People who have had a stroke often cannot open or close one hand. They need it moved many times a day, at home or beside a therapist. Our customer, a large maker of rehabilitation equipment, sells the pump unit and wants a pneumatic hand rehabilitation glove to go with it. It reopens prices every year.

The glove is for the left hand. A stiff, clenched hand must go into it, and the palm must stay free to hold things. The therapist must be able to leave out or hold any finger at the glove. Skin may be numb and sweaty, so no hard piece may bear on the fingers or the back of the hand.

The pump unit gives +1.4 and -0.8 bar through an 8 mm bayonet socket. This has two J-slots 2.6 mm wide and 11.5 mm across, with seats 4 mm deep, and a smooth bore from 8 to 16 mm deep.

The maker sews, welds and cuts technical textiles, moulds plastics and rubber, and has a machine shop and a sheet-metal shop. Suppliers cover blow moulding, extrusion, castings, springs, electronics and standard parts.

| Need | Target |
|---|---|
| Volume | 20,000 a year |
| Price with hose | 45 dollars at most |
| Hand | 82 mm wide, fingers 17 mm thick; wrist girth 15 mm either way |
| Finger bones from the knuckle | 46, 26, 21 mm; little 36, 20, 18; thumb 34, 23 |
| Travel, relaxed hand | knuckle 70°, middle 90°, end 60°; thumb 55°, 60° |
| Closing torque in a tumbler grip | 0.25, 0.18, 0.14 N m; thumb 0.25, 0.18 |
| Opening torque | 0.1 N m |
| Closing or opening | 3 s |
| Held object | 0.25 kg tumbler |
| Tug on the hose | 50 N |
| Life | 100,000 grips |
| Hose length | 1.0 m or more |
| Mass with hose | 220 g at most |
| Rigid parts on the forearm, behind the wrist | 45 mm at most |

The designer's answer:

**Whose joints?**

Fourteen joints must bend and straighten, and every hand puts them in slightly different places. A hinged frame would need an axis beside each joint, set to each wearer, and 220 g with the hose leaves little for it. So I use no frame. The wearer's joints are the bearings, and the glove only pushes and pulls along the back of each digit.

The actuator must push at 1.4 bar and pull at 0.8 bar. A small air cylinder is the obvious candidate. Over a middle joint, with its line 24.5 mm above the bone's axis, 90° needs 24.5 x 1.57 = 38 mm of stroke. Straight, only 23 mm is free between the anchors on either side, so a cylinder of that stroke cannot shut into the gap. A bellows of 13 folds at 1.3 mm a fold shuts to 17 mm, so I choose bellows.

With crests of 17 mm and roots of 11 mm, the mean area is π x 7² = 154 mm². The thrust is 0.14 x 154 = 21.6 N, and at 24.5 mm that is 0.53 N m before losses, against the 0.18 asked at a middle joint. Suction gives 0.08 x 154 x 24.5 = 0.30 N m before losses. The losses are large: the folds resist, the cloth stretches, and an unguided bellows bows out, so torque falls along the stroke.

**Thirteen bellows, not fourteen**

Each long finger takes three bellows and the thumb two. On the little finger, 26 mm is free between the anchor on the first bone and the one on the nail. An anchor of 16 mm between them would leave 10 mm for two bellows that each need 17. So one long bellows works both outer joints. It bows more than the others, and I come back to it in the check.

The bellows are TPE of 90 Shore A with a 0.45 mm wall. A moulding core cannot be drawn out of the folds, so a blow moulder supplies them. Three sizes cover the hand:

- eight of 13 folds, 46 mm free and 17 mm over the crests
- four of 14 folds, 54 mm free and 16 mm over the crests
- one of 18 folds, 108 mm free and 17 mm over the crests

A digit's bellows sit in series on one air line, so they settle round an object together.

**Holding a bellows on soft cloth**

Sewing the bellows down would leave nothing to stop the necks from tilting. I use a two-piece ABS anchor. A foot lies under the cloth, its prongs come up through two slots, and a cap snaps over them and squeezes the cloth. The bore stands 9 mm above the cloth, which leaves 0.5 mm under a crest radius of 8.5 mm. Acetal nipples with barbs join the necks, and their ears drop into forks in the prongs.

There are 18 anchors in three lengths: 19 mm at the base, 16 between joints and 11 at the tip. The price decides how they are moulded. Windows in the cap's roof and the foot's plate let straight steel form the snap faces, so all six moulds are two-plate tools without slides.

At the two ends of a chain no second bellows balances the prying moment. The base and tip caps therefore have 1 mm braces between their ledge ribs, the tip ledges are 1.4 mm deep, and the base foot has sills carried on as 13 mm toes.

Every plate gets a 2 mm adhesive neoprene pad that stands about 0.7 mm past its edges. On the middle bone, 0.21 N m over 11 mm is 19 N in the grip. Over 265 mm² of pad that averages about 70 kPa.

**Cloth that stretches where it should**

A closed glove is hard to pull over a clenched hand. Instead, a one-piece wrap goes round the hand and cuff, and short sleeves take only the outer part of each digit. All of it is faced neoprene, die-cut flat, mostly 2 mm thick. Steel-rule dies suit 20,000 a year and cost little to change.

The back of a finger must lengthen as it bends, so it cannot tie the bellows' thrust. The sides can. On each side of a finger a 5 x 0.4 mm woven polyester tape runs through the middle joint's axis, where its length stays the same in every pose. The 17 mm bellows push hardest, with 21.6 N; half of that on 2 mm² is under 6 MPa.

The thrust also pushes the wrap toward the wrist. A 27 mm strap through the thumb web stops it sliding. It narrows to 19 mm in the palm, where a second layer stiffens it. The cuff closes with 8.5 cm² of hook tape, all of which still lands on loop face at 20 mm more or less girth.

**Five fingers, one hose**

Solenoid valves at the glove would need wires, a driver and sealing against sweat, and five of them would take too much of the price. I put a hand-turned stopcock in each digit's line. Each has an acetal body and knob, a silicone liner, and clicks at open and shut. A shut one holds its digit where it is.

Its 1.4 mm port is as narrow as the bores in the barbs before and after it, and nothing else in the line is narrower. A finger's bellows hold 137 mm² x 92 mm + 117 mm² x 54 mm = 19 ml at free length. Twice that at 2.4 bar absolute is about 90 ml of free air. Three such bores in series pass roughly 0.3 L/s at first, so they do not govern the 3 s.

An ABS distributor splits the 4 x 6 mm hose into five 3 x 5 mm tubes. It lies across the arm, because outlets in a row along it would use up the 45 mm. TPU tubes grip their barbs without clips, and none bends tighter than 15 mm.

**A tug of 50 N**

A relaxed tube holds its barb with about 0.5 MPa x π x 3.5 x 6.5 x 0.4 = 14 N, so a tug must not reach the tubes. A one-ear clamp holds the hose on the distributor. The distributor bears on two ribs in its cover, and the cover has two eyes. A 2 mm spring pin joins these to a webbing loop sewn to the wrap. It is a hinge because the cover lies over the wrist joint.

The distributor's inlet stem sees 50 / 11.4 = 4.4 MPa, and each eye 25 / (2 x 1.6 x 3) = 2.6 MPa beside the pin. ABS yields near 40. The box stitch has 53 stitches, about 1 N each when the pull is along the arm; pulled straight off the hand, the first few take most of it. A second clamp holds the hose on its plug, whose two 2.4 mm lugs see 50 / 9.05 = 5.5 MPa in shear.

**Building and mending it**

1. Hook tape, stays, webbing and bindings are sewn on while the cloth is flat, and the feet are pushed up through it.
2. The strips are joined and the sleeves and strap sewn on.
3. Bellows chains are assembled and leak-tested aside and laid in the feet. Each gets its short tube and stopcock, and only then do the caps snap on, since the base cap closes over that tube.
4. The distributor gets its tubes, hose and clamp in the open and is leak-tested before its cover closes. The cover then takes its pad and label.
5. The distributor's tubes are pushed on the stopcocks, and the pin goes in last. Pushing it out frees the manifold from the cuff.

**Check against the brief**

- Volume: not shown yet. Moulds and dies suit it, but 36 anchor parts a glove make 720,000 a year, so cavities and sewing hours must be worked out.
- Price: not costed; parts and labour must be added up against the 45 dollars before release. Hand stopcocks, anchor moulds without slides and die-cut cloth serve it.
- Hand and wrist: met for the stated hand, on which it is drawn, with 20 mm of girth either way against 15.
- Clenched hand: to be tested, since each finger must still be pushed into its sleeve. The palm is open but for the strap and the cuff at its heel.
- Any finger left out or held: met, with one stopcock a digit. Trapped air lets a held finger give a little.
- Socket: met; the spigot is 7.7 mm in 8, the lugs are 2.4 mm in slots of 2.6 and 11 mm across in 11.5, and the O-ring seals about 10 mm deep, where the bore is smooth from 8 to 16.
- Skin: open. Every plate has a 2 mm pad, but how far the pads squash and how hard they press are to be tested: full air on a straight finger may press about four times as hard as the grip. Larger pads can't cure that, since 17.4 mm of the 26 mm bone is covered already. Stiff hands therefore start at a limit of 1.4 / 4 = 0.35 bar at the pump unit, where a straight finger's pads press about as hard as in the grip at full air. They close with a quarter of the torque at most. That test must show how far the limit may rise, and you have to confirm that the pump unit can hold it. A hard tug can tip the manifold cover onto the forearm, so a 2 mm neoprene pad lies under it and stands out past its back edge.
- Travel: missed. The little finger's outer joints lose most of their torque in the last 15° before a fist, and are likely to stall there. A cloth loop on the middle bone must stop their bellows bowing out; it has to be tested to a full fist, for wear, and on the skin under the sleeve: round a bend of 150° it may pull with up to 2 x 21.6 x sin 75° = 42 N. The other digits keep an estimated 0.06 N m in a fist, which may only just close a relaxed hand and needs the same test.
- Closing torque: to be tested, and likely missed at the little finger's middle joint. With crests of 16 mm I estimate 0.29 N m or more at the knuckles before the cloth takes its share, but only 0.18 to 0.20 at the middle joints, which would leave those almost no margin. So the 13-fold bellows are 17 mm over the crests, for (7 / 6.5)² = 1.16 times the thrust; they also press harder on the pads. That makes 0.29 x 1.16 = 0.34 N m at the knuckles and at least 0.18 x 1.16 = 0.21 N m at the middle joints, and the test must show that the cloth leaves 0.18 of it. The little finger's middle joint has the 18-fold bellows, which gains nothing from this, and must gain from its loop. What is left at the end joints, against 0.14 N m, and at the thumb, against 0.25 and 0.18, has still to be worked out and measured.
- Opening torque: to be tested; estimated at 0.13 N m or more.
- 3 s: to be tested with the pump unit.
- Tumbler: to be tested. The thumb presses with 0.25 / 0.057 = 4.4 N. At a friction of 0.5 on two sides that carries 4.4 N, against 2.5.
- Tug: to be tested. The rigid links hold on these sums, but the clamps' grip on the hose isn't worked out yet, and stretch in the cloth may load the ring finger's tube, which would then need more slack.
- Life: to be tested. The ledges in the little finger's tip cap are the most stressed, so I cycle that anchor first.
- Hose: met, 1.2 m against 1.0.
- Mass: estimated at 172 g, to be weighed.
- Behind the wrist: met, about 35 mm of the 45 allowed.

One more hazard is open: pulling out the hose plug vents only the digits whose stopcocks are open. So a label on the manifold cover says: pull the plug, then open every stopcock. Wearers have to try this with their other hand alone, since a stopcock hangs in its tubes and must be steadied as it turns. If they can't, the stopcocks need a firm mount on the wrap.

The model that follows doesn't have the little finger's loop yet. Three things hold up its release before all else: the pressure limit and the one-handed venting, because a numb hand could be hurt, and the loop, because you asked for that torque and travel.

design.py (build123d, millimetres) builds the pieces and their assembly, and ends with product, the parts list, where each made piece names the folder of its shop programs. Its other words: bodies: what moves as one, the first standing still; joins: how the copies of a body hold; joints: a tree, each at 0 in the pose drawn; stops: copies that meet at the end of a range; followers: pushed along until they touch; cables: drawn only; order: each copy with the way it comes from, and how far; show: about six seconds of the product at work; stands: false if it is held, hung or bolted down; mounted: what a wall, door or bench holds; tube: a soft hose that may be pinched shut; prop: only held or worked on; slings: cloth or cord fast to two bodies; in_place: wound, tied or threaded where it sits; limbs: a latch, tab or flap that bends as part of its piece; yearly: how many are made in a year; spec: the ratings, loads, sizes and flows of such a product; drives: what moves each axis; tools: tool points with their payload. Part 1 of 2:

FILE: design.py
"""Pneumatic hand rehabilitation glove, left hand, worn, in a tumbler grip."""
import math
from bisect import bisect
from functools import cache
from itertools import accumulate, pairwise

from build123d import *

# The hand's frame: X from the wrist to the knuckles, Y toward the little finger, Z out of the back.
WRIST_HEIGHT, HAND_PITCH, HAND_ROLL = 145.8, 30, 12
HAND = Pos(0, 0, WRIST_HEIGHT) * Rot(0, HAND_PITCH, 0) * Rot(HAND_ROLL, 0, 0)

# Digits. Joints are counted from the knuckle out; flexion is from the straight digit.
FINGER_PITCH = 22.5
KNUCKLE_X = {"index": 88, "middle": 94, "ring": 89, "little": 80}
FINGERS = tuple(KNUCKLE_X)
DIGITS = (*FINGERS, "thumb")
BONES = {"index": (46, 26, 21), "middle": (46, 26, 21), "ring": (46, 26, 21), "little": (36, 20, 18), "thumb": (34, 23)}
BONE_R, TIP_R = 8.5, 6.5
FINGER_JOINTS = {"mcp": (10, 70), "pip": (51, 90), "dip": (31, 60)}  # flexion as drawn, full flexion
THUMB_JOINTS = {"mcp": (15, 55), "ip": (20, 60)}
THUMB_SEAT, THUMB_SPREAD, THUMB_ROLL = (33, -11), 48, 6  # base anchor's X and Z on the wrap; degrees

# Cloth: faced neoprene, all of it cut flat.
CLOTH, TAPE = 2, 1
BACK_Z = 13.5  # from a bone's axis, through an anchor's pad and plate, to the outside of the cloth
STRIP_W = 19
NAIL_SLOPE, TIP_SLOPE, TIP_Z, TIP_SEAT, NAIL_RADII = 5, 52, 11.5, 1.5, (18, 4)  # the cloth over the nail and round the tip, seen from the end bone
LITTLE_TIP_SLOPE, LITTLE_TIP_SEAT = 70, -2  # the little finger's last anchor sits on the nail, short of the tip
TONGUE_X, TONGUE_W, TONGUE_R = 14, 15, 3  # its middle bone has no anchor: a tongue of the strip before runs into the sleeve there and lines it
SLEEVE_R = {"index": 11, "middle": 11, "ring": 11, "little": 11, "thumb": 12.5}
SLEEVE_MOUTH = {"index": 9, "middle": 9, "ring": 9, "little": 9, "thumb": 20}  # along the bone: clear of the crease in a fist
SLEEVE_LEAN, MOUTH_NOTCH = 8, 7  # its sides lean in toward the seams, and reach further back there
OPENING, OPENING_X = (5, 15), {"index": 17, "middle": 17, "ring": 17, "little": 11}  # a lens under the end joint, from the mouth
STAY_W, STAY_T, STAY_LEGS = 5, 0.4, (16, 20)  # woven tape on each side of a finger: its lengths behind and beyond the middle joint's axis
# The strip over a knuckle. Each side, thumb side first: its distance from the bone, its splay, its flare toward the wrist, its shoulder's radius.
SHOULDERS = {"index": ((13, 8, 3, 7), (10, 0, 0, 4)), "middle": ((10, 0, 0, 4), (10, 0, 0, 4)), "little": ((10, 0, 0, 4), (10, 0, 0, 4)),
             "thumb": ((23.5, 15, 11, 7), (15, 5, 0, 5))}
# Its flat cut: X along the bone from the knuckle, Y across from the middle of its back.
KNUCKLE_CUT = {"index": [(-16, 14), (14, 14), (28, 24), (46, 24), (46, -10.5), (52, -10), (56, -14), (51, -22), (24, -25), (12, -27), (2, -33), (-18, -32), (-17, -17), (-12, -8)],
               "middle": [(-18, 12), (14, 14), (28, 24), (46, 24), (46, -24), (28, -24), (14, -14), (-18, -12)],
               "little": [(-14, 12), (8, 14), (18, 24), (36, 24), (36, -24), (18, -24), (8, -14), (-14, -10)],
               "thumb": [(-11, 22), (14, 22), (31, 9), (31, -9), (17, -16), (9, -29), (-4, -34), (-6, -20), (-13, -8)]}
CUT_CORNER = 2

# The wrap goes once round the hand and laps its own start. Each side: the way it faces (degrees from +Y
# toward +Z), its distance from the X axis at the wrist and WRAP_STATION further on, the radius to the next.
WRAP_STATION, LAP = 60, CLOTH + TAPE
WRAP_SIDES = [(302, 25, 34, 20), (255, 32.5, 78, 12), (215, 38, 91, 12), (161, 33.5, 48.5, 10), (112, 28.5, 31.5, 8),
              (96, 26.5, 26.5, 14), (78, 26.5, 26.5, 8), (42, 34, 44, 8), (0, 33.5, 49, 10), (-35, 30.5, 39, 12)]
PALM, THENAR, RADIAL, ULNAR, HEEL, TAB = 0, 1, 3, 8, 9, 10
BASE_SIDE = {"index": 4, "middle": 5, "ring": 6, "little": 6, "thumb": RADIAL}  # the side that carries each base anchor
# Its edges, as (side + share of that side's width, X).
CUFF_EDGE = [(0.15, -13), (1, -15), (2, -15), (3, -13), (4, -11), (5, -9), (6, -7), (7, -8), (8, -10), (9, -11), (10, -12), (10.6, -12)]
TAB_EDGE = [(11.15, -11), (11.7, -4), (11.85, 10), (11.6, 24), (11.15, 31), (10.6, 33), (10.1, 36), (9.4, 46), (8.7, 62), (8.2, 70)]
KNUCKLE_SEAM = [(7.5, 71), (6.6, 76), (6, 82), (5.1, 82), (4.4, 77), (3.82, 70), (3.4, 56), (3, 44), (2.5, 42.5), (2, 42)]
PALM_EDGE = [(1.4, 40), (0.8, 36), (0.15, 34)]
BINDING_W, BINDING_T = 6, 0.5
THREAD_D, STITCH, ZIGZAG, BOX_STITCH = 0.4, 2, 0.7, (24, 12)  # thread, length of a stitch, half the throw of a zigzag
TACK_STITCHES, TACK_PITCH = 6, 0.5  # close stitches lock each end of a sleeve's seam

# Anchors: the foot is a plate under the cloth, whose two prongs come up through it and snap into the cap.
# The bore runs along X, BORE_Z above the cloth.
ANCHOR_W, ANCHOR_H, ANCHOR_WALL, ANCHOR_CHAMFER, BORE_Z, DRAFT = 15, 17, 1.2, 1, 9, 1
ANCHOR_BLEND, SKIRT_H, SKIRT_STEP = 0.8, 6.5, 0.2  # the edges of a cap's ends are rounded; a fine step runs round a base cap
ANCHOR_L = {"base": 19, "joint": 16, "tip": 11}
SLOT_L = {"base": 8.5, "joint": 8.5, "tip": 6}
SLOT_Y, SLOT_W, BLADE_DRAFT = 3.6, 1.2, 0.6
LEDGE_Z, LEDGE_H, RIB_T, CATCH, WINDOW_L, WINDOW_W = 12.6, 1, 1, 0.6, 7.5, 2
PLATE_W, PLATE_T, PLATE_EDGE_R = 14, 1.4, 0.6
SADDLE_R, PAD_T, PAD_RIM = 13, 2, 0.7  # on a digit the plate is hollowed to it; a pad lines every plate and stands out past its edges
LAYERS, CLOTH_SQUEEZE, PRONG_SLOT_W = {"base": 1, "joint": 2, "tip": 1}, 0.5, 3
PRONG_L, PRONG_T, PRONG_ROOT_T, HOOK_H, HOOK_PLAY = 7.8, 1, 1.5, 1.6, 0.25
SILL_L, SILL_SPAN, SILL_W, SILL_Z, SILL_LEAD = 8.3, 12.3, 2.2, 1.8, 0.3  # a sill at each prong's root centres the cap
GUIDE_Y, GUIDE_T, GUIDE_PLAY = 4.6, 1, 0.1  # in the longer caps, four ribs take the sills' ends
# Where a chain ends, no second bellows balances the moment with which the first one pries at its anchor.
BRACE_Z, BRACE_DRAFT = 13.3, 2  # in the base and tip caps, two braces tie the ledges' ribs together, clear of the neck
LEDGE_KEEL = {"base": 0, "joint": 0, "tip": 0.4}  # the tip cap's short ledges are that much deeper
TOE_L, TOE_H = 13, 1.2  # on a base foot, low toes carry the sills on past the plate's windows, within the cloth's thickness
PRONG_Y, HOOK_Z = SLOT_Y - SLOT_W / 2 + CATCH + 0.3, LEDGE_Z + LEDGE_H + HOOK_PLAY
BASE_BACK = {"index": 34, "middle": 33, "ring": 33, "little": 26, "thumb": 31}  # the base anchor's bore, behind the knuckle
BASE_RISE, THUMB_BASE_RISE = 27.5, 29  # and above it
ANCHOR_X = {"index": (18, 11), "middle": (18, 11), "ring": (18, 11), "little": (28,), "thumb": (22,)}  # the others, along their bones

# Bellows: blown straight in TPE of 90 Shore A (30 MPa), in three sizes: folds, free length, crest radius. A digit's last neck is trimmed shorter.
# They shut to 1.3 mm a fold, and would stay round under 1.5 times the suction even when drawn out over a fist.
FOLD_DEPTH, CREST_LAND = 3, 0.5
NECK_R, NECK_BORE_R, NECK_L, TIP_NECK_L, NECK_FREE, NECK_SQUEEZE = 3.8, 2.6, 7, 4.5, 0.6, 0.25
USUAL, LONG, LITTLE, BELLOWS_WALL = (13, 46, 8.5), (14, 54, 8), (18, 108, 8.5), 0.45
# Where they lie: digit, place in its chain, size; how far the air lifts each over the plain curve between its anchors, and where along it. Full pressure bows them further out
BELLOWS = {"index knuckle": ("index", 0, USUAL, 16, 0.53), "knuckle": ("middle", 0, USUAL, 15, 0.53), "middle": ("index", 1, USUAL, 8, 0.55), "tip": ("index", 2, LONG, 3, 0.5),
           "little knuckle": ("little", 0, USUAL, 11, 0.5), "little tip": ("little", 1, LITTLE, 12, 0.5),
           "thumb root": ("thumb", 0, USUAL, 12, 0.5), "thumb tip": ("thumb", 1, LONG, 7, 0.55)}
ARCH_SHAPE, FOLD_LEAN = 1.5, 2.1  # the arch's fullness; degrees that the folds lean for each mm of rise

# Air fittings: barbs for the 3 x 5 tube, the 4 x 6 hose and the bellows' necks. Tube and hose are TPU of 85 Shore A, which grips a stem with 5 bar or more.
TUBE_R, TUBE_BORE_R, HOSE_R, HOSE_BORE_R = 2.5, 1.5, 3, 2
BARB_L, BARB_CONE, PLUG_CONE, STEM_GRIP, BARB_GRIP, NECK_GRIP = 6.5, 3, 2.5, 0.25, 0.45, 0.4
BARB_LEAD, LEAD_L = 0.2, 0.7  # each tip starts 0.4 under the bore that it enters, and leads in at 30 degrees or less
PORT_R, NIPPLE_BORE_R, HOSE_PORT_R = 0.7, 1.45, 1.2
FLANGE_T, EAR_SPAN, EAR_H, EAR_PLAY = 2, 10.4, 3.6, 0.2  # a flange's ears drop into notches in the foot's prongs

# Stopcocks: air runs along X, the plug stands along Z. Places: X, Y, Z, yaw, pitch, roll; each lies in line, so that no tube bends tighter than three diameters.
VALVE_AT = {"thumb": (12.5, -37, 22, -63, 45, 11), "index": (22.5, -23.5, 33, -31, 14, 3), "middle": (34, -10.5, 34, -3, -2, -55),
            "ring": (23, 7, 36.5, 13, 10, -47), "little": (23, 22, 33, 37, 12, -79)}
BARREL_R, BARREL_TOP, BARREL_FOOT, ARM_R, ARM_L, COLLAR_R, COLLAR_L = 5.8, 11.5, 5, 2.5, 7.5, 3.4, 1.2
PLUG_R, PLUG_HEAD, KNOB_PLAY, FLOOR_T, JOURNAL_PLAY = 2.3, 1.2, 0.2, 1.2, 0.1
PLUG_TAPER, PLUG_HEAD_R, PLUG_LEAD = 0.6, 2.1, 0.4  # the plug and its smaller head draw out of an unsplit bore, so that no seam crosses the seal
LINER_R, LINER_FLAT, LINER_H, LINER_PORT_R = 3.6, 3.3, 6.6, 1.2  # silicone of 50 Shore A, its bore greased
LINER_GRIP, LINER_SQUEEZE = 0.1, 0.2  # in the body and on the plug: 19% of its wall, so that it grows up to the knob's lugs
CLIP_R, CLIP_BORE_R, CLIP_T, CLIP_MOUTH, CLIP_GROOVE = 3.5, 1.6, 0.6, 2.8, 0.8  # DIN 6799, size 3.2
LUG_Z, LUG_R, LUG_W, LUG_H, VALVE_TURN = 4.2, 4.4, 2.4, 1.8, 90
# Detents: the corners of a square cam under the knob spring the barrel's two posts apart, and drop into their grooves
# when open and when shut. With the liner they hold 45 N mm or more
CAM_R, CAM_H, CAM_CORNER_R, CAM_PLAY, POST_R, POST_ROOT, POST_BEND, SLIT_W = 4, 1.2, 0.8, 0.05, 4.9, 6, 3.5, 0.8
KNOB_R, KNOB_T, BLADE_FOOT, BLADE_H, BLADE_T, BLADE_TOP_T, POINTER, BLADE_RIBS, BLADE_RIB_PITCH, BLADE_RIB_R = 7.5, 2, 1, 12, 4, 2.2, 2.2, 4, 2.8, 0.7

# Manifold: X along the forearm, 0 at its front face.
MANIFOLD = Pos(2, -6, 39) * Rot(0, 0, -4) * Rot(0, 19, 0) * Rot(4, 0, 0)
COVER_L, COVER_W, COVER_H, COVER_WALL, COVER_LIP, COVER_DRAFT = 36, 42, 14, 1.5, 0.8, 0.5
PANEL_STEP = 0.3  # the flat top stands a little proud of the round sides
COVER_PAD, COVER_LABEL, LABEL_T = (25.5, 28), (30, 24), 0.2  # the pad lies underneath, behind the eyes; the label on the flat top
OUTLETS, OUTLET_PITCH = ("thumb", *FINGERS), 6
GALLERY_X, GALLERY_R, GALLERY_BORE_R, GALLERY_HALF, STUB_L = -21, 4, 2.5, 17, 5.5
STOPPER_L, STOPPER_HEAD_R, STOPPER_HEAD_T, STOPPER_WALL = 2.5, 3.2, 1.1, 1.1
CRADLE_Y, DUCT_WALL, DUCT_PLAY, DUCT_FAN, GALLERY_PLAY, GLUE_GAP = 8, 1.2, 0.9, 3.2, 0.3, 0.1
CAP_L, CAP_PLAY, LATCH_X, LATCH_Y, LATCH_L, LATCH_W, LATCH_H, LATCH_PLAY = 6, 0.15, -2.5, 4.5, 2.2, 4, 0.8, 0.25  # two catches, underneath
# The manifold is hinged to the cuff, so that a tug on the hose passes the tubes by: hose clamp > distributor > cradle > cover > eyes > pin > tether > wrap.
PIN_R, PIN_L, PIN_X, PIN_Z, PIN_GRIP, PIN_LEAD = 1, 22, -COVER_LIP, -9, 0.02, 0.3  # ISO 8751 coiled pin, across the cover under its mouth
EYE_R, EYE_GAP, EYE_RAMP = 2.6, 16, 30  # the cover's two eyes for it: their radius, the room between them, their gussets' slope
TETHER_W, TETHER_T, TETHER_BEND, TETHER_SIDE = 15, 0.5, 1.5, BASE_SIDE["middle"]  # woven tape, and the side of the wrap that it is sewn on
TETHER_LEGS, TETHER_SLOPES = (52, 38), (10, 26)  # its lower and upper leg: lengths from under the pin, degrees at which they fall away from the cover
TETHER_SEAM, TETHER_MARGIN = 42, 1.5  # its box stitch: length, and distance from the edges
CLAMP_W, CLAMP_T, CLAMP_BORE_R, CLAMP_EAR = 3, 0.5, 2.95, (5.5, 3)  # the one-ear clamp at each end of the hose, as closed; its ear's reach from the axis, and width
HOSE_L = 1200  # cut length, to reach a pump unit on the table
HANK_X, HANK_R, HANK_PITCH, HANK_TURNS = -100, 35, 6.5, 5  # its slack lies in a hank behind the forearm
GRIP_R, GRIP_RIBS, GRIP_RIB_T, GRIP_PITCH, SPIGOT_R, SPIGOT_L = 6, 4, 1.6, 3.2, 3.85, 14  # for the pump unit's 8 mm bayonet socket
BAYONET_D, BAYONET_SPAN, BAYONET_DEPTH = 2.4, 11, 4  # two lugs, that far from the shoulder, for its J-slots of 2.6 mm
ORING_BORE, ORING_CORD, GROOVE_R, GROOVE_W, GROOVE_X = 5.5, 1.5, 2.8, 2, -21.5  # squeezed 20% in the socket, beyond the slots
PILOT_R, PILOT_LEAD, NOSE_LEAD = 2.3, 0.2, 0.6  # the O-ring's land draws out of an unsplit sleeve, and a nose ring on this pilot closes its groove
STAKE_R, STAKE_L, STAKE_PROUD, NOSE_PLAY = 2.75, 0.6, 0.4, 0.05  # the pilot's head in the nose's recess; how far the pilot stands proud as moulded

# Web strap: from the thumb side of the wrap, through the web, over the palm to the heel.
STRAP_W, STRAP_WAIST, STRAP_END, STRAP_SPREAD, PATCH = 27, 19, (46, 13), 48, (26, 14)
PATCH_X, FOLD_T = 8, 1.5
TAB_PATCH_EDGE = [(10.85, -8), (11.15, -8), (11.62, -2), (11.76, 10), (11.53, 22), (11.13, 28), (10.85, 29)]  # as the wrap's edges
STRAP_SIDES = [((68, -58, -5), (0.25, -1, 0.1)), ((84, -45, -16), (1, -0.2, -0.4))]  # a point and the way it faces
STRAP_PALM, STRAP_HEEL_X, STRAP_RADII = (79, -33, -23), 46, (20, 8, 7, 9, 17, 12)
STRAP_WAY = [(1, (76, -55, -13), STRAP_W), (2, (84, -46, -24.5), 20), (3, (70, -26, -27), STRAP_WAIST), (3, (54, -8, -32), 21), (4, (36, 10, -32), 25)]
STRAP_TAIL = (5, (11, 31, -11))

# The wearer, whose joints are the glove's bearings: rows of x, y0, y1, z0, z1, fullness (above, below), height of the widest line.
ARM_ROWS = [(-72, -32, 34, -8, 56, 2.2, 23), (-45, -29, 30, -14, 43, 2.2, 14), (-24, -26, 26, -18, 29, 2.1, 6), (-9, -27, 27, -19, 23, 2.1, 3),
            (10, -33, 32, -23.5, 23.5, (2.3, 1.9), 3), (30, -38, 36, -26, 23, (2.4, 1.8), 3), (50, -42, 40, -21, 19, (2.5, 2), 2), (66, -42, 41, -16, 11, (2.6, 2.2), 1),
            (77, -42, 36, -13, 10, 2.5, 0), (96, -42, 22, -9, 10, 2.5, 0)]
THENAR_ROWS = [(-2, -14, 8, -18, 4, 2, -7), (10, -31, 6, -32, 4, 2, -14), (25, -41, -4, -40, -4, 2, -22), (40, -50, -15, -48, -14, 2, -31),
               (50, -53, -23, -50, -18, 2, -34), (68, -54, -33, -47, -23, 2, -35)]
KNUCKLE_BONE, KNUCKLE_SLOPE, KNUCKLE_FAN, HEAD_BACK = 30, 12, 5, 10  # a long bone's head lies that far behind the ball of the next
PHALANX = {"first": (BONES["index"][0] - HEAD_BACK, BONE_R, BONE_R), "middle": (BONES["index"][1], BONE_R - 0.1, BONE_R - 0.5), "end": (BONES["index"][2] - TIP_R, BONE_R - 0.3, TIP_R),
           "little": (BONES["little"][0] - HEAD_BACK, BONE_R - 0.1, BONE_R - 0.3), "little middle": (BONES["little"][1], BONE_R - 0.4, BONE_R - 0.8),
           "little end": (BONES["little"][2] - TIP_R, BONE_R - 0.6, TIP_R),
           "thumb": (BONES["thumb"][0], BONE_R, BONE_R - 0.1), "thumb end": (BONES["thumb"][1] - TIP_R, BONE_R, TIP_R)}

# Ratings. A bellows is not guided and bows out as it grows, so its torque falls along the stroke. At 1.4 bar each gives at least the peak at the straight digit,
# the rated in the grip, and 0.06 N m in a fist; the one over both outer joints of the little finger gives 0.05 up to 15 degrees short of the fist, and 0.015 in it.
# Suction opens with at least 0.15 N m from fist or grip, and 0.13 at the straight digit.
BAR, STROKE_SECONDS, PAYLOAD = 1.4, 3, 0.25
HOSE_TUG = 50  # N
TORQUE = {"mcp": (0.25, 0.3), "pip": (0.18, 0.27), "dip": (0.14, 0.25), "ip": (0.18, 0.25)}  # N m, rated and peak
SQUEEZE = {"mcp": 10, "pip": 14, "dip": 14, "ip": 14}


def spot(frame, x=0, y=0, z=0):
    return (frame * Pos(x, y, z)).position


def slope(v):
    return math.degrees(math.atan2(-v.Z, v.X))


def lofted_section(x, y0, y1, z0, z1, above, below, mid):
    """The outline across X: two half ovals that meet at the height mid."""
    y, half, edges = (y0 + y1) / 2, (y1 - y0) / 2, []
    for high, power in ((z1 - mid, above), (z0 - mid, below)):
        turns = [k * math.pi / 400 for k in range(401)]
        rise = [0, *(math.sin(t) ** (2 / power) for t in turns[1:-1]), 0]
        fine = [Vector(x, y + half * math.copysign(abs(math.cos(t)) ** (2 / power), math.cos(t)), mid + high * r) for t, r in zip(turns, rise)]
        run = [0, *accumulate((b - a).length for a, b in pairwise(fine))]
        points = [fine[0], *(fine[bisect(run, run[-1] * k / 12)] for k in range(1, 12)), fine[-1]]
        ways = [Vector(0, 0, way * math.copysign(run[-1] / 12, high)) for way in (1, -1)]
        edges.append(Edge.make_spline(points, ways, parameters=list(range(13)), scale=False))
    return Wire(edges)


def even_rows(rows, count=26):
    """Rows at even steps, on curves through the given ones that never overshoot them."""
    steps = [math.hypot(b[0] - a[0], max(abs(v - u) for u, v in zip(a[1:5], b[1:5]))) for a, b in pairwise(rows)]
    rates = [[(v - u) / h for u, v in zip(a, b)] for (a, b), h in zip(pairwise(rows), steps)]
    slopes = [rates[0], *([2 * p * q / (p + q) if p * q > 0 else 0 for p, q in zip(a, b)] for a, b in pairwise(rates)), rates[-1]]
    run, out = [0, *accumulate(steps)], []
    for i in range(count):
        k = min(bisect(run, s := run[-1] * i / (count - 1)), len(steps)) - 1
        t, h = (s - run[k]) / steps[k], steps[k]
        out.append([(1 + 2 * t) * (1 - t) ** 2 * a + t * (1 - t) ** 2 * h * p + t * t * (3 - 2 * t) * b + t * t * (t - 1) * h * q
                    for a, b, p, q in zip(rows[k], rows[k + 1], slopes[k], slopes[k + 1])])
    return out


def lofted(rows, dome):
    """A smooth solid through rows, its end closed by a dome."""
    rows = [[*r[:5], *(r[5] if isinstance(r[5], tuple) else (r[5], r[5])), r[6]] for r in rows]
    x, y0, y1, z0, z1, above, below, mid = rows.pop()
    y = (y0 + y1) / 2
    rows += [[x - dome + dome * math.sqrt(1 - f * f), y + (y0 - y) * f, y + (y1 - y) * f, mid + (z0 - mid) * f, mid + (z1 - mid) * f, above, below, mid]
             for f in (1, 0.97, 0.93, 0.87, 0.8, 0.7, 0.6, 0.5, 0.4, 0.3, 0.2, 0.12)]
    return Solid.make_loft([lofted_section(*r) for r in even_rows(rows)])


class Drape:
    """How a flat cut of cloth lies: on a chain of planes (its mid-thickness), rolled from each to the next."""

    def __init__(self, planes, radii):
        self.planes, self.sides, self.rolls, self.creases = planes, [planes[0].location], [], []
        for (a, b), radius in zip(pairwise(planes), radii):
            along = a.z_dir.cross(b.z_dir).normalized()
            ahead = along.cross(a.z_dir)
            reach = (b.origin - a.origin).dot(b.z_dir) / ahead.dot(b.z_dir)
            turn = math.copysign(a.z_dir.get_angle(b.z_dir), radius)
            self.creases.append(Axis(a.origin + ahead * reach, along))
            ahead *= math.copysign(1, radius)
            start = Plane(self.creases[-1].position - ahead * radius * math.tan(math.radians(turn / 2)), x_dir=ahead, z_dir=a.z_dir).location
            flat, width = self.sides[-1].inverse() * start, radius * math.radians(turn)
            self.rolls.append((flat, start, radius, turn, width))
            self.sides.append(start * Pos(0, 0, -radius) * Rot(0, turn, 0) * Pos(-width, 0, radius) * flat.inverse())

    def flat(self, side, point):
        """Where a point over that side lies in the flat cut."""
        p = spot(self.sides[side].inverse(), *point)
        return Vector(p.X, p.Y)

    def lying(self, point, lift):
        """Where a point of the flat cut comes to lie, lift above the planes."""
        for side, (flat, start, radius, _, width) in zip(self.sides, self.rolls):
            p = spot(flat.inverse(), point.X, point.Y)
            if p.X < 0:
                return spot(side, point.X, point.Y, lift)
            if p.X < width:
                return spot(start * Pos(0, 0, -radius) * Rot(0, math.degrees(p.X / radius), 0), 0, p.Y, radius + lift)
        return spot(self.sides[-1], point.X, point.Y, lift)

    def lay(self, cut, thick, lift=0):
        """The cut as it lies, its middle lift above the planes."""
        rest, solids, far = Sketch(cut.faces()), [], 900
        for k, side in enumerate(self.sides):
            level = rest
            if k < len(self.rolls):
                flat, start, radius, turn, width = self.rolls[k]
                zone = lambda x0, x1: rest.cut(flat * Pos(x0 - far / 2) * Face.make_rect(far, far), flat * Pos(x1 + far / 2) * Face.make_rect(far, far))
                level, rolled, rest = (Sketch(zone(*span).faces()) for span in ((-far / 2, 0), (0, width), (width, far / 2)))
                hub = start * Pos(0, 0, -radius) * Rot(0, turn / 2, 0)
                solids += [hub * self.roll(flat.inverse() * face, radius, width, thick, lift) for face in rolled.faces()]
            solids += [side * Pos(0, 0, lift - thick / 2) * Solid.extrude(face, (0, 0, thick)) for face in level.faces()]
            if not rest.faces():
                break
        return solids[0].fuse(*solids[1:], tol=1e-4) if len(solids) > 1 else solids[0]

    @staticmethod
    def roll(face, radius, width, thick, lift):
        """A face of the cut, rolled about Y: a tube, trimmed by rays from its axis."""
        def rays(wire):
            def cast(z):
                lines = [[e @ (i / 8) for i in range(9)] for e in wire.edges()]
                lines = [[Vector(z * math.tan((p.X - width / 2) / radius), p.Y, z) for p in line] for line in lines]
                return Wire([Edge.make_line(p[0], p[-1]) if max(abs(q.X - p[0].X) for q in p) < 1e-6 else Edge.make_spline(p, parameters=list(range(9))) for p in lines])
            return Solid.make_loft([cast(radius * share) for share in (0.1, 1.6)], ruled=True)
        ring = [Solid.make_cylinder(abs(radius + lift) + way * thick / 2, 600, Plane((0, -300, 0), x_dir=(0, 0, -radius), z_dir=(0, 1, 0))) for way in (1, -1)]
        return (rays(face.outer_wire()) & ring[0]).solid().cut(ring[1], *map(rays, face.inner_wires())).solid()


def wrap_side(facing, near, far, lift=0):
    """The plane of one side of the wrap, lift outside its outer face."""
    out = Vector(0, math.cos(math.radians(facing)), math.sin(math.radians(facing)))
    along = Vector(WRAP_STATION, 0, 0) + out * (far - near)
    normal = (out * WRAP_STATION - Vector(far - near, 0, 0)).normalized()
    return Plane(out * near + normal * lift, x_dir=along, z_dir=normal)


def wrap_drape():
    sides = [(side, 0) for side in WRAP_SIDES] + [(WRAP_SIDES[k], LAP) for k in (PALM, THENAR)]
    return Drape([wrap_side(*side[:3], lap - CLOTH / 2) for side, lap in sides], [side[3] + lap for side, lap in sides])


WRAP = wrap_drape()


def on_wrap(across, x):
    """The point at X = x that lies across the wrap by side + share, on that side's plane."""
    side, share = int(across), across % 1
    ends = [WRAP.creases[k % len(WRAP_SIDES) if k >= len(WRAP.creases) or k < 0 else k] for k in (side - 1, side)]
    a, b = (c.position + c.direction * ((x - c.position.X) / c.direction.X) for c in ends)
    return a + (b - a) * share


def wrap_points(edge):
    return [WRAP.flat(int(across), on_wrap(across, x)) for across, x in edge]


def finger_root(name):
    """A finger's knuckle, and its base anchor's seat on the back of the wrap."""
    x, y, side = KNUCKLE_X[name] - BASE_BACK[name], (FINGERS.index(name) - 1.5) * FINGER_PITCH, wrap_side(*WRAP_SIDES[BASE_SIDE[name]][:3], BORE_Z)
    bore = Vector(x, y, (side.origin - Vector(x, y, 0)).dot(side.z_dir) / side.z_dir.Z)
    return Pos(KNUCKLE_X[name], y, bore.Z - BASE_RISE), Plane(bore, x_dir=Vector(0, 1, 0).cross(side.z_dir), z_dir=side.z_dir).location * Pos(0, 0, -BORE_Z)


def on_radial(x, z, lift=0):
    """The point of the wrap's thumb side at that X and Z."""
    side = wrap_side(*WRAP_SIDES[RADIAL][:3], lift)
    return Vector(x, (side.origin - Vector(x, 0, z)).dot(side.z_dir) / side.z_dir.Y, z)


def radial_frame(x, z, spread, lift=0):
    """A frame on the thumb side, its X turned from the hand's toward the palm by spread."""
    at, ahead = on_radial(x, z, lift), on_radial(x + math.cos(math.radians(spread)), z - math.sin(math.radians(spread)), lift)
    return Plane(at, x_dir=ahead - at, z_dir=WRAP.planes[RADIAL].z_dir).location


def bones(name):
    """The frame of each bone of a digit, at its joint, seen from the knuckle."""
    frames, frame = [], Location()
    for (flexion, _), length in zip(JOINTS[name].values(), BONES[name]):
        frames.append(frame * Rot(0, flexion, 0))
        frame = frames[-1] * Pos(length, 0, 0)
    return frames


def tip_centre(name):
    return bones(name)[-1] * Pos(BONES[name][-1] - TIP_R)


def seats(name):
    """Kind and seat of each anchor of a digit, from the base out, seen from the knuckle."""
    between = [("joint", bone * Pos(x, 0, BACK_Z + CLOTH)) for bone, x in zip(bones(name), ANCHOR_X[name])]
    lean, ahead = (NAIL_SLOPE, LITTLE_TIP_SEAT) if name == "little" else (TIP_SLOPE, TIP_SEAT)
    return [("base", ROOT[name].inverse() * BASE_SEAT[name]), *between, ("tip", tip_centre(name) * Rot(0, lean, 0) * Pos(ahead, 0, TIP_Z))]


def span(name, k):
    """A digit's k-th bellows: its frame (X along its chord), the chord, and the slope of each neck."""
    (kind_a, a), (kind_b, b) = seats(name)[k:k + 2]
    start, end = spot(a, ANCHOR_L[kind_a] / 2, 0, BORE_Z), spot(b, -ANCHOR_L[kind_b] / 2, 0, BORE_Z)
    chord = end - start
    necks = [(slope(seat.x_axis.direction) - slope(chord) + 180) % 360 - 180 for seat in (a, b)]
    return Pos(start) * Rot(0, slope(chord), 0), chord.length, *necks


JOINTS = {name: THUMB_JOINTS if name == "thumb" else FINGER_JOINTS for name in DIGITS}
ROOT, BASE_SEAT = ({name: finger_root(name)[k] for name in FINGERS} for k in (0, 1))
BASE_SEAT["thumb"] = radial_frame(*THUMB_SEAT, THUMB_SPREAD)
ROOT["thumb"] = BASE_SEAT["thumb"] * Pos(0, 0, BORE_Z) * Rot(THUMB_ROLL, 0, 0) * Pos(BASE_BACK["thumb"], 0, -THUMB_BASE_RISE)


# ---------------------------------------------------------------- cloth

def ribbon(points, width):
    """A band of that width, left of a line through the points."""
    line = Edge.make_spline(points)
    inner = Edge.make_spline([line @ (k / 30) + Vector(0, 0, 1).cross(line % (k / 30)) * width for k in range(31)])
    return Face(Wire([line, Edge.make_line(line @ 1, inner @ 1), inner, Edge.make_line(inner @ 0, line @ 0)]))


def wrap_edges():
    """The bound outer edge (cuff, tab, side of the hand), the sewn knuckle seam, and the bound palm edge."""
    outer, seam, palm = (wrap_points(edge) for edge in (CUFF_EDGE + TAB_EDGE, KNUCKLE_SEAM, PALM_EDGE))
    return outer, [outer[-1], *seam], [seam[-1], *palm]


def prong_slots(drape, side, seat, length=SILL_L):
    """The two slots in a cut through which the prongs of an anchor's foot pass"""
    at, ahead = (drape.flat(side, spot(seat, x)) for x in (0, 1))
    with BuildSketch() as slots:
        with GridLocations(0, SILL_SPAN - PRONG_SLOT_W, 1, 2):
            SlotOverall(length, PRONG_SLOT_W)
    return Plane(at, x_dir=ahead - at).location * slots.sketch


def cut_wrap():
    outer, seam, palm = wrap_edges()
    with BuildSketch() as cut:
        with BuildLine():
            Spline(outer)
            Spline(seam)
            Spline(palm)
            Line(palm[-1], outer[0])
        make_face()
        for name in DIGITS:
            add(prong_slots(WRAP, BASE_SIDE[name], BASE_SEAT[name], TOE_L), mode=Mode.SUBTRACT)
    return cut.sketch, WRAP, CLOTH, 0


def cut_tab_patch():
    """Hook tape under the tab's round end: all its 8.5 cm2 land on the loop face of a wrist 20 mm more or less in girth"""
    edge = wrap_points(TAB_PATCH_EDGE)
    with BuildSketch() as cut:
        with BuildLine():
            Spline(edge)
            Line(edge[-1], edge[0])
        make_face()
    return cut.sketch, WRAP, TAPE, -(CLOTH + TAPE) / 2


def binding(edge):
    return laid(ribbon(edge, -BINDING_W), WRAP, BINDING_T, (CLOTH + BINDING_T) / 2)


def strap_drape():
    lift = TAPE + CLOTH / 2
    tab, heel, ulnar = (wrap_side(*WRAP_SIDES[side][:3], lap + CLOTH / 2) for side, lap in ((PALM, LAP), (HEEL, 0), (ULNAR, 0)))
    brow = tab.origin + tab.x_dir * ((STRAP_HEEL_X - tab.origin.X) / tab.x_dir.X)
    palm = Plane(STRAP_PALM, z_dir=(Vector(STRAP_PALM) - brow).cross(tab.y_dir))
    return Drape([Plane(radial_frame(*STRAP_END, STRAP_SPREAD, lift)), *(Plane(at, z_dir=way) for at, way in STRAP_SIDES), palm, tab, heel, ulnar], STRAP_RADII)


STRAP = strap_drape()


def strap_line():
    """The strap's middle line in the flat, and its width there."""
    start = [(Vector(0, 0), STRAP_W), (Vector(PATCH[0] * 0.6, 0), STRAP_W)]
    return [*start, *((STRAP.flat(side, at), width) for side, at, width in STRAP_WAY), (STRAP.flat(*STRAP_TAIL), STRAP_W)]


def strap_sides(line):
    ways = [(b[0] - a[0]).normalized() for a, b in zip([line[0], *line], [*line[1:], line[-1]])]
    return [[at + Vector(0, 0, side).cross(way) * width / 2 for (at, width), way in zip(line, ways)] for side in (1, -1)], ways


def cut_web_strap():
    (left, right), ways = strap_sides(strap_line())
    with BuildSketch() as cut:
        with BuildLine():
            for edge in (left, right):
                Spline(edge, tangents=(ways[0], ways[-1]))
            TangentArc(left[0], right[0], tangent=-ways[0])
            TangentArc(left[-1], right[-1], tangent=ways[-1])
        make_face()
    return cut.sketch, STRAP, CLOTH, 0


def cut_strap_fold():
    """The strap is doubled where it crosses the palm."""
    (left, right), _ = strap_sides(strap_line())
    with BuildSketch() as cut:
        Polygon(*right[4:6], *(edge[5] + (edge[6] - edge[5]) * 0.1 for edge in (right, left)), *left[5:3:-1], align=None)
    return cut.sketch, STRAP, FOLD_T, (CLOTH + FOLD_T) / 2


# A digit's back needs ease to pass over bent joints, so it is the sides that tie the bellows' thrust: the knuckle strip's shoulders, the stays and the
# sleeve's walls run through the joints' axes and keep their length in every pose.

def cloth_plane(frame, outside):
    """The middle of a cloth whose outer face lies that far above the frame."""
    return Plane(frame * Pos(0, 0, outside - CLOTH / 2))


def cut_knuckle_strip(name):
    """From under the wrap's edge along the first bone, its shoulders turned down."""
    bone = bones(name)[0]
    sides = [Plane(bone * Pos(0, way * out, 0) * Rot(0, 0, -way * flare) * Rot(way * (splay - 90), 0, 0)) for way, (out, splay, flare, _) in zip((-1, 1), SHOULDERS[name])]
    back = cloth_plane(bone, BACK_Z + CLOTH * (name == "thumb"))
    drape = Drape([sides[0], back, sides[1]], [radius for *_, radius in SHOULDERS[name]])
    with BuildSketch() as cut:
        Polygon(*(drape.flat(1, spot(back.location, x, y)) for x, y in reversed(KNUCKLE_CUT[name])), align=None)
        fillet(cut.vertices(), CUT_CORNER)
        add(prong_slots(drape, 1, seats(name)[1][1]), mode=Mode.SUBTRACT)
    return cut.sketch, drape, CLOTH, 0


def cut_finger_strip():
    """Over a long finger's middle joint, from anchor to anchor, on top of the other two lengths."""
    drape = Drape([cloth_plane(bone, BACK_Z + CLOTH) for bone in bones("index")[:2]], [BACK_Z + CLOTH / 2])
    held = seats("index")[1:3]
    start, end = (drape.flat(side, spot(seat, (side - 0.5) * ANCHOR_L[kind])) for side, (kind, seat) in enumerate(held))
    with BuildSketch() as cut:
        with Locations((start + end) / 2):
            RectangleRounded(end.X - start.X, STRIP_W, CUT_CORNER)
        for side, (_, seat) in enumerate(held):
            add(prong_slots(drape, side, seat), mode=Mode.SUBTRACT)
    return cut.sketch, drape, CLOTH, 0


def cut_little_finger_strip():
    """From the little finger's one joint anchor over its middle joint; the tongue is stitched under the nail strip."""
    middle, (kind, seat) = bones("little")[1], seats("little")[1]
    drape = Drape([cloth_plane(seat, 0), cloth_plane(middle, BACK_Z - CLOTH)], [TONGUE_R])
    with BuildSketch() as cut:
        RectangleRounded(ANCHOR_L[kind], STRIP_W, CUT_CORNER)
        RectangleRounded(drape.flat(1, spot(middle, TONGUE_X)).X, TONGUE_W, CUT_CORNER, align=(Align.MIN, Align.CENTER))
        add(prong_slots(drape, 0, seat), mode=Mode.SUBTRACT)
    return cut.sketch, drape, CLOTH, 0


def nail_drape(name):
    *_, bone, end = bones(name)
    back, under_tip = cloth_plane(bone, BACK_Z), cloth_plane(seats(name)[-1][1], 0)
    if name == "little":
        return Drape([back, under_tip, cloth_plane(tip_centre(name) * Rot(0, LITTLE_TIP_SLOPE, 0), TIP_Z)], NAIL_RADII)
    return Drape([back, cloth_plane(end * Rot(0, NAIL_SLOPE, 0), BACK_Z), under_tip], NAIL_RADII)


def sleeve_frame(name):
    """A sleeve's axis from its mouth: the cloth lies on the digit there and under its tip."""
    bore = SLEEVE_R[name] - CLOTH
    mouth, tip = spot(bones(name)[-2], SLEEVE_MOUTH[name], 0, bore - BONE_R), spot(tip_centre(name), z=bore - TIP_R)
    return Pos(mouth) * Rot(0, slope(tip - mouth), 0)


def sleeve_drape(name):
    turns = (90 - SLEEVE_LEAN, 180, 270 + SLEEVE_LEAN)
    return Drape([cloth_plane(sleeve_frame(name) * Rot(turn, 0, 0), SLEEVE_R[name]) for turn in turns], [SLEEVE_R[name] - CLOTH / 2] * 2)


def sleeve_seam(name, radius):
    """Where the nail strip's underside meets the sleeve's layer of that radius, from the mouth to the tip.

    Each point: along the strip, from its middle; along the sleeve, round from its middle."""
    drape, frame, lean = nail_drape(name), sleeve_frame(name).inverse(), math.radians(SLEEVE_LEAN)
    under = lambda along: spot(frame, *drape.lying(Vector(along, 0), -CLOTH / 2))
    flat, *_, width = drape.rolls[-1]
    start, last = SLEEVE_MOUTH[name] - MOUTH_NOTCH, spot(flat, width).X
    end = last + (under(last).Z + radius) / (under(last).Z - under(last + 1).Z)
    points = []
    for along in (start + (end - start) * math.sin(k * math.pi / 64) for k in range(32)):
        p = under(along)
        wall = max(p.Z - radius * math.sin(lean), 0)
        turn = math.acos((wall - p.Z) / radius)
        points.append((along, radius * math.sin(turn) - wall * math.tan(lean), p.X, radius * turn + wall / math.cos(lean)))
    return [*points, (end, 0, under(end).X, 0)]


def both_sides(half, middle=0):
    """An edge out to its tip and back, mirrored about y = middle."""
    return [*(Vector(x, middle - y) for x, y in half), *(Vector(x, middle + y) for x, y in half[-2::-1])]


def cut_nail_strip(name):
    """Over the end joint and the nail, and round the tip."""
    drape, edge = nail_drape(name), both_sides([p[:2] for p in sleeve_seam(name, SLEEVE_R[name])])
    with BuildSketch() as cut:
        with BuildLine():
            Spline(edge)
            Line(edge[-1], edge[0])
        make_face()
        for side, anchor in [(1, -1)] if name == "little" else [(0, -2), (2, -1)]:
            add(prong_slots(drape, side, seats(name)[anchor][1]), mode=Mode.SUBTRACT)
    return cut.sketch, drape, CLOTH, 0

def sleeve_edge(name):
    """The sewn edge of a sleeve's flat cut."""
    radius = SLEEVE_R[name] - CLOTH / 2
    return both_sides([p[2:] for p in sleeve_seam(name, radius)], -radius * math.radians(90 + SLEEVE_LEAN))


def cut_sleeve(name):
    """The palm side of a digit in one cut, sewn to the nail strip's edge."""
    edge = sleeve_edge(name)
    middle, half = (edge[0].Y + edge[-1].Y) / 2, SLEEVE_R[name]
    with BuildSketch() as cut:
        with BuildLine():
            Spline(edge)
            Polyline(edge[-1], (0, middle + half), (0, middle - half), edge[0])
        make_face()
        if name in OPENING_X:
            with BuildLine():
                corners = [(OPENING_X[name], middle + way * OPENING[1] / 2) for way in (1, -1)]
                SagittaArc(*corners, OPENING[0] / 2)
                SagittaArc(*reversed(corners), OPENING[0] / 2)
            make_face(mode=Mode.SUBTRACT)
    return cut.sketch, sleeve_drape(name), CLOTH, 0


def laid(cut, drape, thick, lift):
    with BuildPart() as cloth:
        add(drape.lay(cut, thick, lift))
    return cloth.part


def make_wrap():
    """Back of the hand, cuff and tab, in one cut."""
    return laid(*cut_wrap())


def make_cuff_binding():
    return binding(wrap_edges()[0])


def make_palm_binding():
    return binding(wrap_edges()[2])


def make_web_strap():
    return laid(*cut_web_strap())


def make_strap_fold():
    return laid(*cut_strap_fold())


def make_strap_patch():
    """Hook tape under the strap's free end"""
    with BuildPart() as patch:
        with BuildSketch():
            RectangleRounded(*PATCH, 1)
        extrude(amount=TAPE)
    return patch.part


def make_tab_patch():
    return laid(*cut_tab_patch())


def make_index_knuckle_strip():
    return laid(*cut_knuckle_strip("index"))


def make_knuckle_strip():
    return laid(*cut_knuckle_strip("middle"))


def make_little_knuckle_strip():
    return laid(*cut_knuckle_strip("little"))


def make_thumb_root_strip():
    return laid(*cut_knuckle_strip("thumb"))


def make_finger_strip():
    return laid(*cut_finger_strip())


def make_little_finger_strip():
    return laid(*cut_little_finger_strip())


def make_nail_strip():
    return laid(*cut_nail_strip("index"))


def make_little_nail_strip():
    return laid(*cut_nail_strip("little"))


def make_thumb_nail_strip():
    return laid(*cut_nail_strip("thumb"))


def make_finger_sleeve():
    return laid(*cut_sleeve("index"))


def make_little_sleeve():
    return laid(*cut_sleeve("little"))


def make_thumb_sleeve():
    return laid(*cut_sleeve("thumb"))


def make_finger_stay():
    """A straight tape that does not stretch, as the middle joint folds it; stitched inside the knuckle strip's shoulder and the sleeve's wall"""
    behind, beyond = STAY_LEGS
    with BuildPart() as stay:
        with BuildSketch(Plane.XZ):
            Circle(STAY_W / 2)
            Rectangle(behind, STAY_W, align=(Align.MAX, Align.CENTER))
            Rectangle(beyond, STAY_W, rotation=-FINGER_JOINTS["pip"][0], align=(Align.MIN, Align.CENTER))
        extrude(amount=STAY_T / 2, both=True)
    return stay.part


def stay_seats(name):
    """Where a finger's two stays cross its middle joint's axis, on the inside of the shoulders."""
    inside, shoulders = (CLOTH + STAY_T) / 2, SHOULDERS.get(name, SHOULDERS["middle"])
    return [bones(name)[0] * Pos(0, way * (out - inside), 0) * Rot(0, 0, -way * flare) * Pos(BONES[name][0]) for way, (out, _, flare, _) in zip((-1, 1), shoulders)]


# ---------------------------------------------------------------- bellows and anchors

def fold_frames(kind):
    """Frames at a bellows' two necks, and at its roots and crests in turn."""
    name, joint, (folds, *_), rise, peak = BELLOWS[kind]
    _, chord, start, end = span(name, joint)
    necks = Rot(0, start, 0), Pos(chord, 0, 0) * Rot(0, end, 0)
    a, b, reach = spot(necks[0], NECK_FREE), spot(necks[1], -NECK_FREE), chord / 3
    plain = Edge.make_bezier(a, spot(necks[0], reach), spot(necks[1], -reach), b)
    fine = [(plain @ t, plain % t, math.pi * t ** math.log(0.5, peak)) for t in (i / 400 for i in range(401))]
    line = [at + ahead.cross(Vector(0, rise * abs(math.sin(phase)) ** ARCH_SHAPE, 0)) for at, ahead, phase in fine]
    run = [0, *accumulate((b - a).length for a, b in pairwise(line))]
    steps = [0, *(bisect(run, run[-1] * (i + 0.4) / (2 * folds + 0.8)) for i in range(1, 2 * folds)), 400]
    return necks, [Pos(line[i]) * Rot(0, slope(fine[i][1]) - FOLD_LEAN * rise * math.sin(2 * fine[i][2]), 0) for i in steps]


def bellows_outline(kind, side, inside=False, past=0):
    """A bellows' outline on its back (side 1) or its belly (-1); inside, one wall's thickness further in."""
    necks, frames = fold_frames(kind)
    name, place, (*_, crest_r), *_ = BELLOWS[kind]
    root_r, outer_neck = crest_r - FOLD_DEPTH, TIP_NECK_L if seats(name)[place + 1][0] == "tip" else NECK_L
    at = lambda frame, x, radius: spot(frame, x, 0, side * radius)
    roots = [at(frame, 0, root_r if 0 < i < len(frames) // 2 else NECK_R) for i, frame in enumerate(frames[::2])]
    folds = [(a, at(frame, -CREST_LAND / 2, crest_r), at(frame, CREST_LAND / 2, crest_r), b) for (a, b), frame in zip(pairwise(roots), frames[1::2])]
    if not inside:
        return [at(necks[0], -NECK_L, NECK_R), *(p for fold in folds for p in fold[:3]), roots[-1], at(necks[1], outer_neck, NECK_R)]
    points = []
    for (a, b, c, d), before, crest, after in zip(folds, frames[::2], frames[1::2], frames[2::2]):
        up, down = (b - a).normalized(), (c - d).normalized()
        rise, fall = a + Vector(0, side * BELLOWS_WALL, 0).cross(up), d - Vector(0, side * BELLOWS_WALL, 0).cross(down)
        onto = lambda start, ahead, point, normal: start + ahead * ((point - start).dot(normal) / ahead.dot(normal))
        apex = min(onto(rise, up, fall, down.cross(Vector(0, 1, 0))), at(crest, 0, crest_r - BELLOWS_WALL), key=lambda p: side * spot(crest.inverse(), *p).Z)
        points += [onto(rise, up, at(before, 0, root_r - BELLOWS_WALL), before.z_axis.direction), apex,
                   onto(fall, down, at(after, 0, root_r - BELLOWS_WALL), after.z_axis.direction)]
    return [at(necks[0], -NECK_L - past, NECK_BORE_R), at(frames[0], BELLOWS_WALL, NECK_BORE_R), *points[1:-1],
            at(frames[-1], -BELLOWS_WALL, NECK_BORE_R), at(necks[1], outer_neck + past, NECK_BORE_R)]


@cache
def bellows_body(kind, inside=False, past=0):
    """Rings from back to belly, joined by straight flanks."""
    rings = [Edge.make_circle((back - belly).length / 2, Plane((back + belly) / 2, x_dir=(0, 1, 0), z_dir=Vector(0, 1, 0).cross(back - belly)))
             for back, belly in zip(*(bellows_outline(kind, side, inside, past) for side in (1, -1)))]
    flanks = [Face.make_surface_from_curves(a, b) for a, b in pairwise(rings)]
    return Solid(Shell([Face(Wire([rings[0]])), *flanks, Face(Wire([rings[-1]]))])).fix()


def make_bellows(kind):
    """A straight bellows, as its anchors bend it and the air stretches it in the grip."""
    with BuildPart() as tube:
        add(bellows_body(kind))
        add(bellows_body(kind, True, 1), mode=Mode.SUBTRACT)
    return tube.part


UP = (Align.CENTER, Align.CENTER, Align.MIN)


def cap_block(kind, inset=0):
    with BuildPart() as block:
        with BuildSketch():
            Rectangle(ANCHOR_L[kind] - 2 * inset, ANCHOR_W - 2 * inset)
        extrude(amount=ANCHOR_H - inset, taper=DRAFT)
        chamfer(block.edges().group_by(Axis.Z)[-1].filter_by(Axis.X), ANCHOR_CHAMFER - inset / 2)
        if not inset:
            fillet([edge for end in (0, -1) for edge in block.faces().sort_by(Axis.X)[end].edges().sort_by(Axis.Z)[1:]], ANCHOR_BLEND)
        if kind == "base" and not inset:
            with BuildSketch():
                RectangleRounded(ANCHOR_L[kind] + 2 * SKIRT_STEP, ANCHOR_W + 2 * SKIRT_STEP, ANCHOR_BLEND + SKIRT_STEP)
            extrude(amount=SKIRT_H, taper=DRAFT)
    return block.part


def cap_windows(kind):
    """The two slots in a cap's top: through them the mould forms the ledges that the foot's hooks catch."""
    with BuildPart() as windows:
        with BuildSketch(Plane.XY.offset(LEDGE_Z + LEDGE_H)):
            with GridLocations(0, 2 * SLOT_Y, 1, 2):
                Rectangle(SLOT_L[kind], SLOT_W)
        extrude(amount=ANCHOR_H, taper=-BLADE_DRAFT)
    return windows.part


def anchor_cap(kind):
    rib_y, rib_l, keel_z = SLOT_Y - SLOT_W / 2, SLOT_L[kind] - 0.5, LEDGE_Z - LEDGE_KEEL[kind]
    notches = {"base": ((-1, TUBE_R), (1, NECK_R)), "joint": ((-1, NECK_R), (1, NECK_R)), "tip": ((-1, NECK_R),)}[kind]
    with BuildPart() as cap:
        add(cap_block(kind))
        add(cap_block(kind, ANCHOR_WALL), mode=Mode.SUBTRACT)
        with BuildSketch(Plane.YZ):  # ribs under the roof, each with a ledge
            Polygon((rib_y - RIB_T, LEDGE_Z), (rib_y - CATCH / 2, keel_z), (rib_y + CATCH / 2, keel_z), (rib_y + CATCH + 0.2, LEDGE_Z + LEDGE_H / 2),
                    (rib_y + CATCH + 0.2, LEDGE_Z + LEDGE_H), (rib_y, LEDGE_Z + LEDGE_H), (rib_y, ANCHOR_H - 1), (rib_y - RIB_T, ANCHOR_H - 1), align=None)
            mirror(about=Plane.YZ)
        extrude(amount=rib_l / 2, both=True)
        if kind != "joint":
            with BuildSketch(Plane.XY.offset(BRACE_Z)):  # the braces: a block between the ribs, cored out with draft
                Rectangle(rib_l, 2 * rib_y - RIB_T)
            extrude(amount=ANCHOR_H - 1 - BRACE_Z)
            with BuildSketch(Plane.XY.offset(BRACE_Z)):
                Rectangle(rib_l - 2 * RIB_T, 2 * (rib_y - RIB_T))
            extrude(amount=ANCHOR_H - ANCHOR_WALL - BRACE_Z, taper=BRACE_DRAFT, mode=Mode.SUBTRACT)
        if kind != "tip":  # the tip cap's own end walls take the sills
            with BuildSketch():
                with GridLocations(SILL_L + 2 * GUIDE_PLAY + GUIDE_T, GUIDE_Y + (ANCHOR_W - ANCHOR_WALL) / 2, 2, 2):
                    Rectangle(GUIDE_T, (ANCHOR_W - ANCHOR_WALL) / 2 - GUIDE_Y)
            extrude(amount=ANCHOR_H - 1, taper=-BLADE_DRAFT)
        add(cap_windows(kind), mode=Mode.SUBTRACT)
        for way, radius in notches:
            with BuildSketch(Plane.YZ.offset(way * (ANCHOR_L[kind] / 2 - ANCHOR_WALL))):
                with Locations((0, BORE_Z)):
                    Circle(radius - NECK_SQUEEZE)
                    Trapezoid(2 * (radius - NECK_SQUEEZE + BORE_Z * math.tan(math.radians(DRAFT))), BORE_Z, 90 - DRAFT, align=(Align.CENTER, Align.MAX))
            extrude(amount=ANCHOR_WALL * 1.4, both=True, mode=Mode.SUBTRACT)
    return cap.part


def make_base_cap():
    return anchor_cap("base")


def make_joint_cap():
    return anchor_cap("joint")


def make_tip_cap():
    return anchor_cap("tip")


BASE_NECK_END = ANCHOR_L["base"] / 2 - NECK_L


def plate_top(kind):
    return CLOTH_SQUEEZE - LAYERS[kind] * CLOTH


def foot_windows(kind):
    """The mould reaches up through the plate to form the underside of each hook."""
    with BuildPart() as windows:
        with BuildSketch(Plane.XY.offset(HOOK_Z)):
            with GridLocations(0, 2 * PRONG_Y - WINDOW_W, 1, 2):
                Rectangle(WINDOW_L, WINDOW_W)
        extrude(amount=HOOK_Z - plate_top(kind) + 3 * PLATE_T, dir=(0, 0, -1), taper=-BLADE_DRAFT)
    return windows.part


def foot_plate(kind):
    """Flat on the back of the hand, a saddle on a digit."""
    with BuildPart() as plate:
        with BuildSketch(Plane.XY.offset(plate_top(kind))):
            RectangleRounded(ANCHOR_L[kind], PLATE_W, CUT_CORNER)
        extrude(amount=PLATE_T if kind == "base" else 3 * PLATE_T, dir=(0, 0, -1), taper=DRAFT)
        if kind != "base":
            with Locations((0, 0, plate_top(kind) - PLATE_T - SADDLE_R)):
                Cylinder(SADDLE_R, 2 * ANCHOR_L[kind], rotation=(0, 90, 0), mode=Mode.SUBTRACT)
        underside = min(plate.faces(), key=lambda face: face.normal_at().Z)
        fillet(underside.edges(), PLATE_EDGE_R)
    return plate.part


def foot_prongs(kind):
    """Each is forked: a tine before and a tine behind the ear take the bellows' thrust and pull."""
    with BuildPart() as prongs:
        with BuildSketch(Plane.YZ):
            Polygon((PRONG_Y, plate_top(kind)), (PRONG_Y + PRONG_ROOT_T, plate_top(kind)), (PRONG_Y + PRONG_T, HOOK_Z + HOOK_H), (PRONG_Y, HOOK_Z + HOOK_H),
                    (PRONG_Y - CATCH - 0.1, HOOK_Z + HOOK_H / 3), (PRONG_Y - CATCH - 0.1, HOOK_Z), (PRONG_Y, HOOK_Z), align=None)
            mirror(about=Plane.YZ)
        extrude(amount=PRONG_L, both=True)
        with BuildSketch(Plane.XY.offset(plate_top(kind))):
            Rectangle(PRONG_L, ANCHOR_W)
        extrude(amount=ANCHOR_H - plate_top(kind), taper=DRAFT, mode=Mode.INTERSECT)
        with BuildSketch(Plane.XY.offset(BORE_Z - EAR_H / 2 - EAR_PLAY)):
            Rectangle(FLANGE_T + 2 * EAR_PLAY, ANCHOR_W)
        extrude(amount=ANCHOR_H, taper=-DRAFT, mode=Mode.SUBTRACT)
    return prongs.part


def anchor_foot(kind):
    """A plate under the cloth, which it clamps against the cap's rim; its prongs hold the nipple's ears and hook into the cap"""
    with BuildPart() as foot:
        with BuildSketch(Plane.XY.offset(plate_top(kind))):
            with GridLocations(0, SILL_SPAN - SILL_W, 1, 2):
                SlotOverall(SILL_L, SILL_W)
        extrude(amount=SILL_Z - plate_top(kind), taper=BLADE_DRAFT)
        chamfer(foot.edges().group_by(Axis.Z)[-1], SILL_LEAD)
        if kind == "base":
            with BuildSketch(Plane.XY.offset(plate_top(kind))):
                with GridLocations(0, SILL_SPAN - SILL_W, 1, 2):
                    SlotOverall(TOE_L, SILL_W)
            extrude(amount=TOE_H, taper=BLADE_DRAFT)
        add(foot_plate(kind))
        add(foot_prongs(kind))
        add(foot_windows(kind), mode=Mode.SUBTRACT)
    return foot.part


def make_base_foot():
    return anchor_foot("base")


def make_joint_foot():
    return anchor_foot("joint")


def make_tip_foot():
    return anchor_foot("tip")


def pad_size(kind):
    return ANCHOR_L[kind] + 2 * PAD_RIM, PLATE_W + 2 * PAD_RIM


def make_base_pad():
    """Self-adhesive faced neoprene between a foot's plate and the skin; its sticky face is at z = 0"""
    with BuildPart() as pad:
        with BuildSketch():
            RectangleRounded(*pad_size("base"), CUT_CORNER)
        extrude(amount=-PAD_T)
    return pad.part


def cut_saddle_pad(kind):
    """The same pad in the hollow of a saddle: X across the digit, from its edge."""
    with BuildSketch() as cut:
        RectangleRounded(*reversed(pad_size(kind)), CUT_CORNER, align=(Align.MIN, Align.CENTER))
    return cut.sketch.face()


def saddle_pad(kind):
    with BuildPart() as pad:
        with Locations(Pos(0, 0, -SADDLE_R) * Rot(0, 0, 90)):
            add(Drape.roll(cut_saddle_pad(kind), SADDLE_R - PAD_T / 2, pad_size(kind)[1], PAD_T, 0))
    return pad.part


def make_joint_pad():
    return saddle_pad("joint")


def make_tip_pad():
    return saddle_pad("tip")


# ---------------------------------------------------------------- air fittings

def barb(x, way, bore_r, length=BARB_L, cone=BARB_CONE):
    """The outline of a barb for a tube of that bore, from its shoulder at x to its tip."""
    crest, tip = x + way * (length - cone), x + way * length
    if bore_r == NECK_BORE_R:
        flank = [(crest, bore_r + NECK_GRIP)]
    else:  # the small barbs keep their wall up to a short, steeper tip
        flank = [(crest, bore_r + BARB_GRIP), (tip - way * LEAD_L, bore_r + BARB_LEAD)]
    return [(x, bore_r + STEM_GRIP), (crest, bore_r + STEM_GRIP), *flank, (tip, bore_r - BARB_LEAD)]


def turned(outline):
    """A solid of revolution about X, inside the outline (x, radius)."""
    with BuildPart() as body:
        with BuildSketch():
            with BuildLine():
                Polyline((outline[0][0], 0), *outline, (outline[-1][0], 0), close=True)
            make_face()
        revolve(axis=Axis.X)
    return body.part


def make_through_nipple():
    """Joins two necks inside an anchor"""
    half = [(FLANGE_T / 2, NECK_R), *barb(FLANGE_T / 2, 1, NECK_BORE_R)]
    with BuildPart() as nipple:
        add(turned([*((-x, r) for x, r in reversed(half)), *half]))
        Box(FLANGE_T, EAR_SPAN, EAR_H)
        Cylinder(NIPPLE_BORE_R, 4 * BARB_L, rotation=(0, 90, 0), mode=Mode.SUBTRACT)
    return nipple.part


def make_inlet_nipple():
    """Joins a branch tube to a digit's first neck"""
    face = FLANGE_T / 2
    with BuildPart() as nipple:
        add(turned([*reversed(barb(-face, -1, TUBE_BORE_R)), (-face, NECK_R), (face, NECK_R), (face, NECK_BORE_R + STEM_GRIP),
                    *barb(BASE_NECK_END, 1, NECK_BORE_R)[1:]]))
        Box(FLANGE_T, EAR_SPAN, EAR_H)
        add(turned([(-face - BARB_L, PORT_R), (0, PORT_R), (face, NIPPLE_BORE_R), (BASE_NECK_END + BARB_L, NIPPLE_BORE_R)]), mode=Mode.SUBTRACT)
    return nipple.part
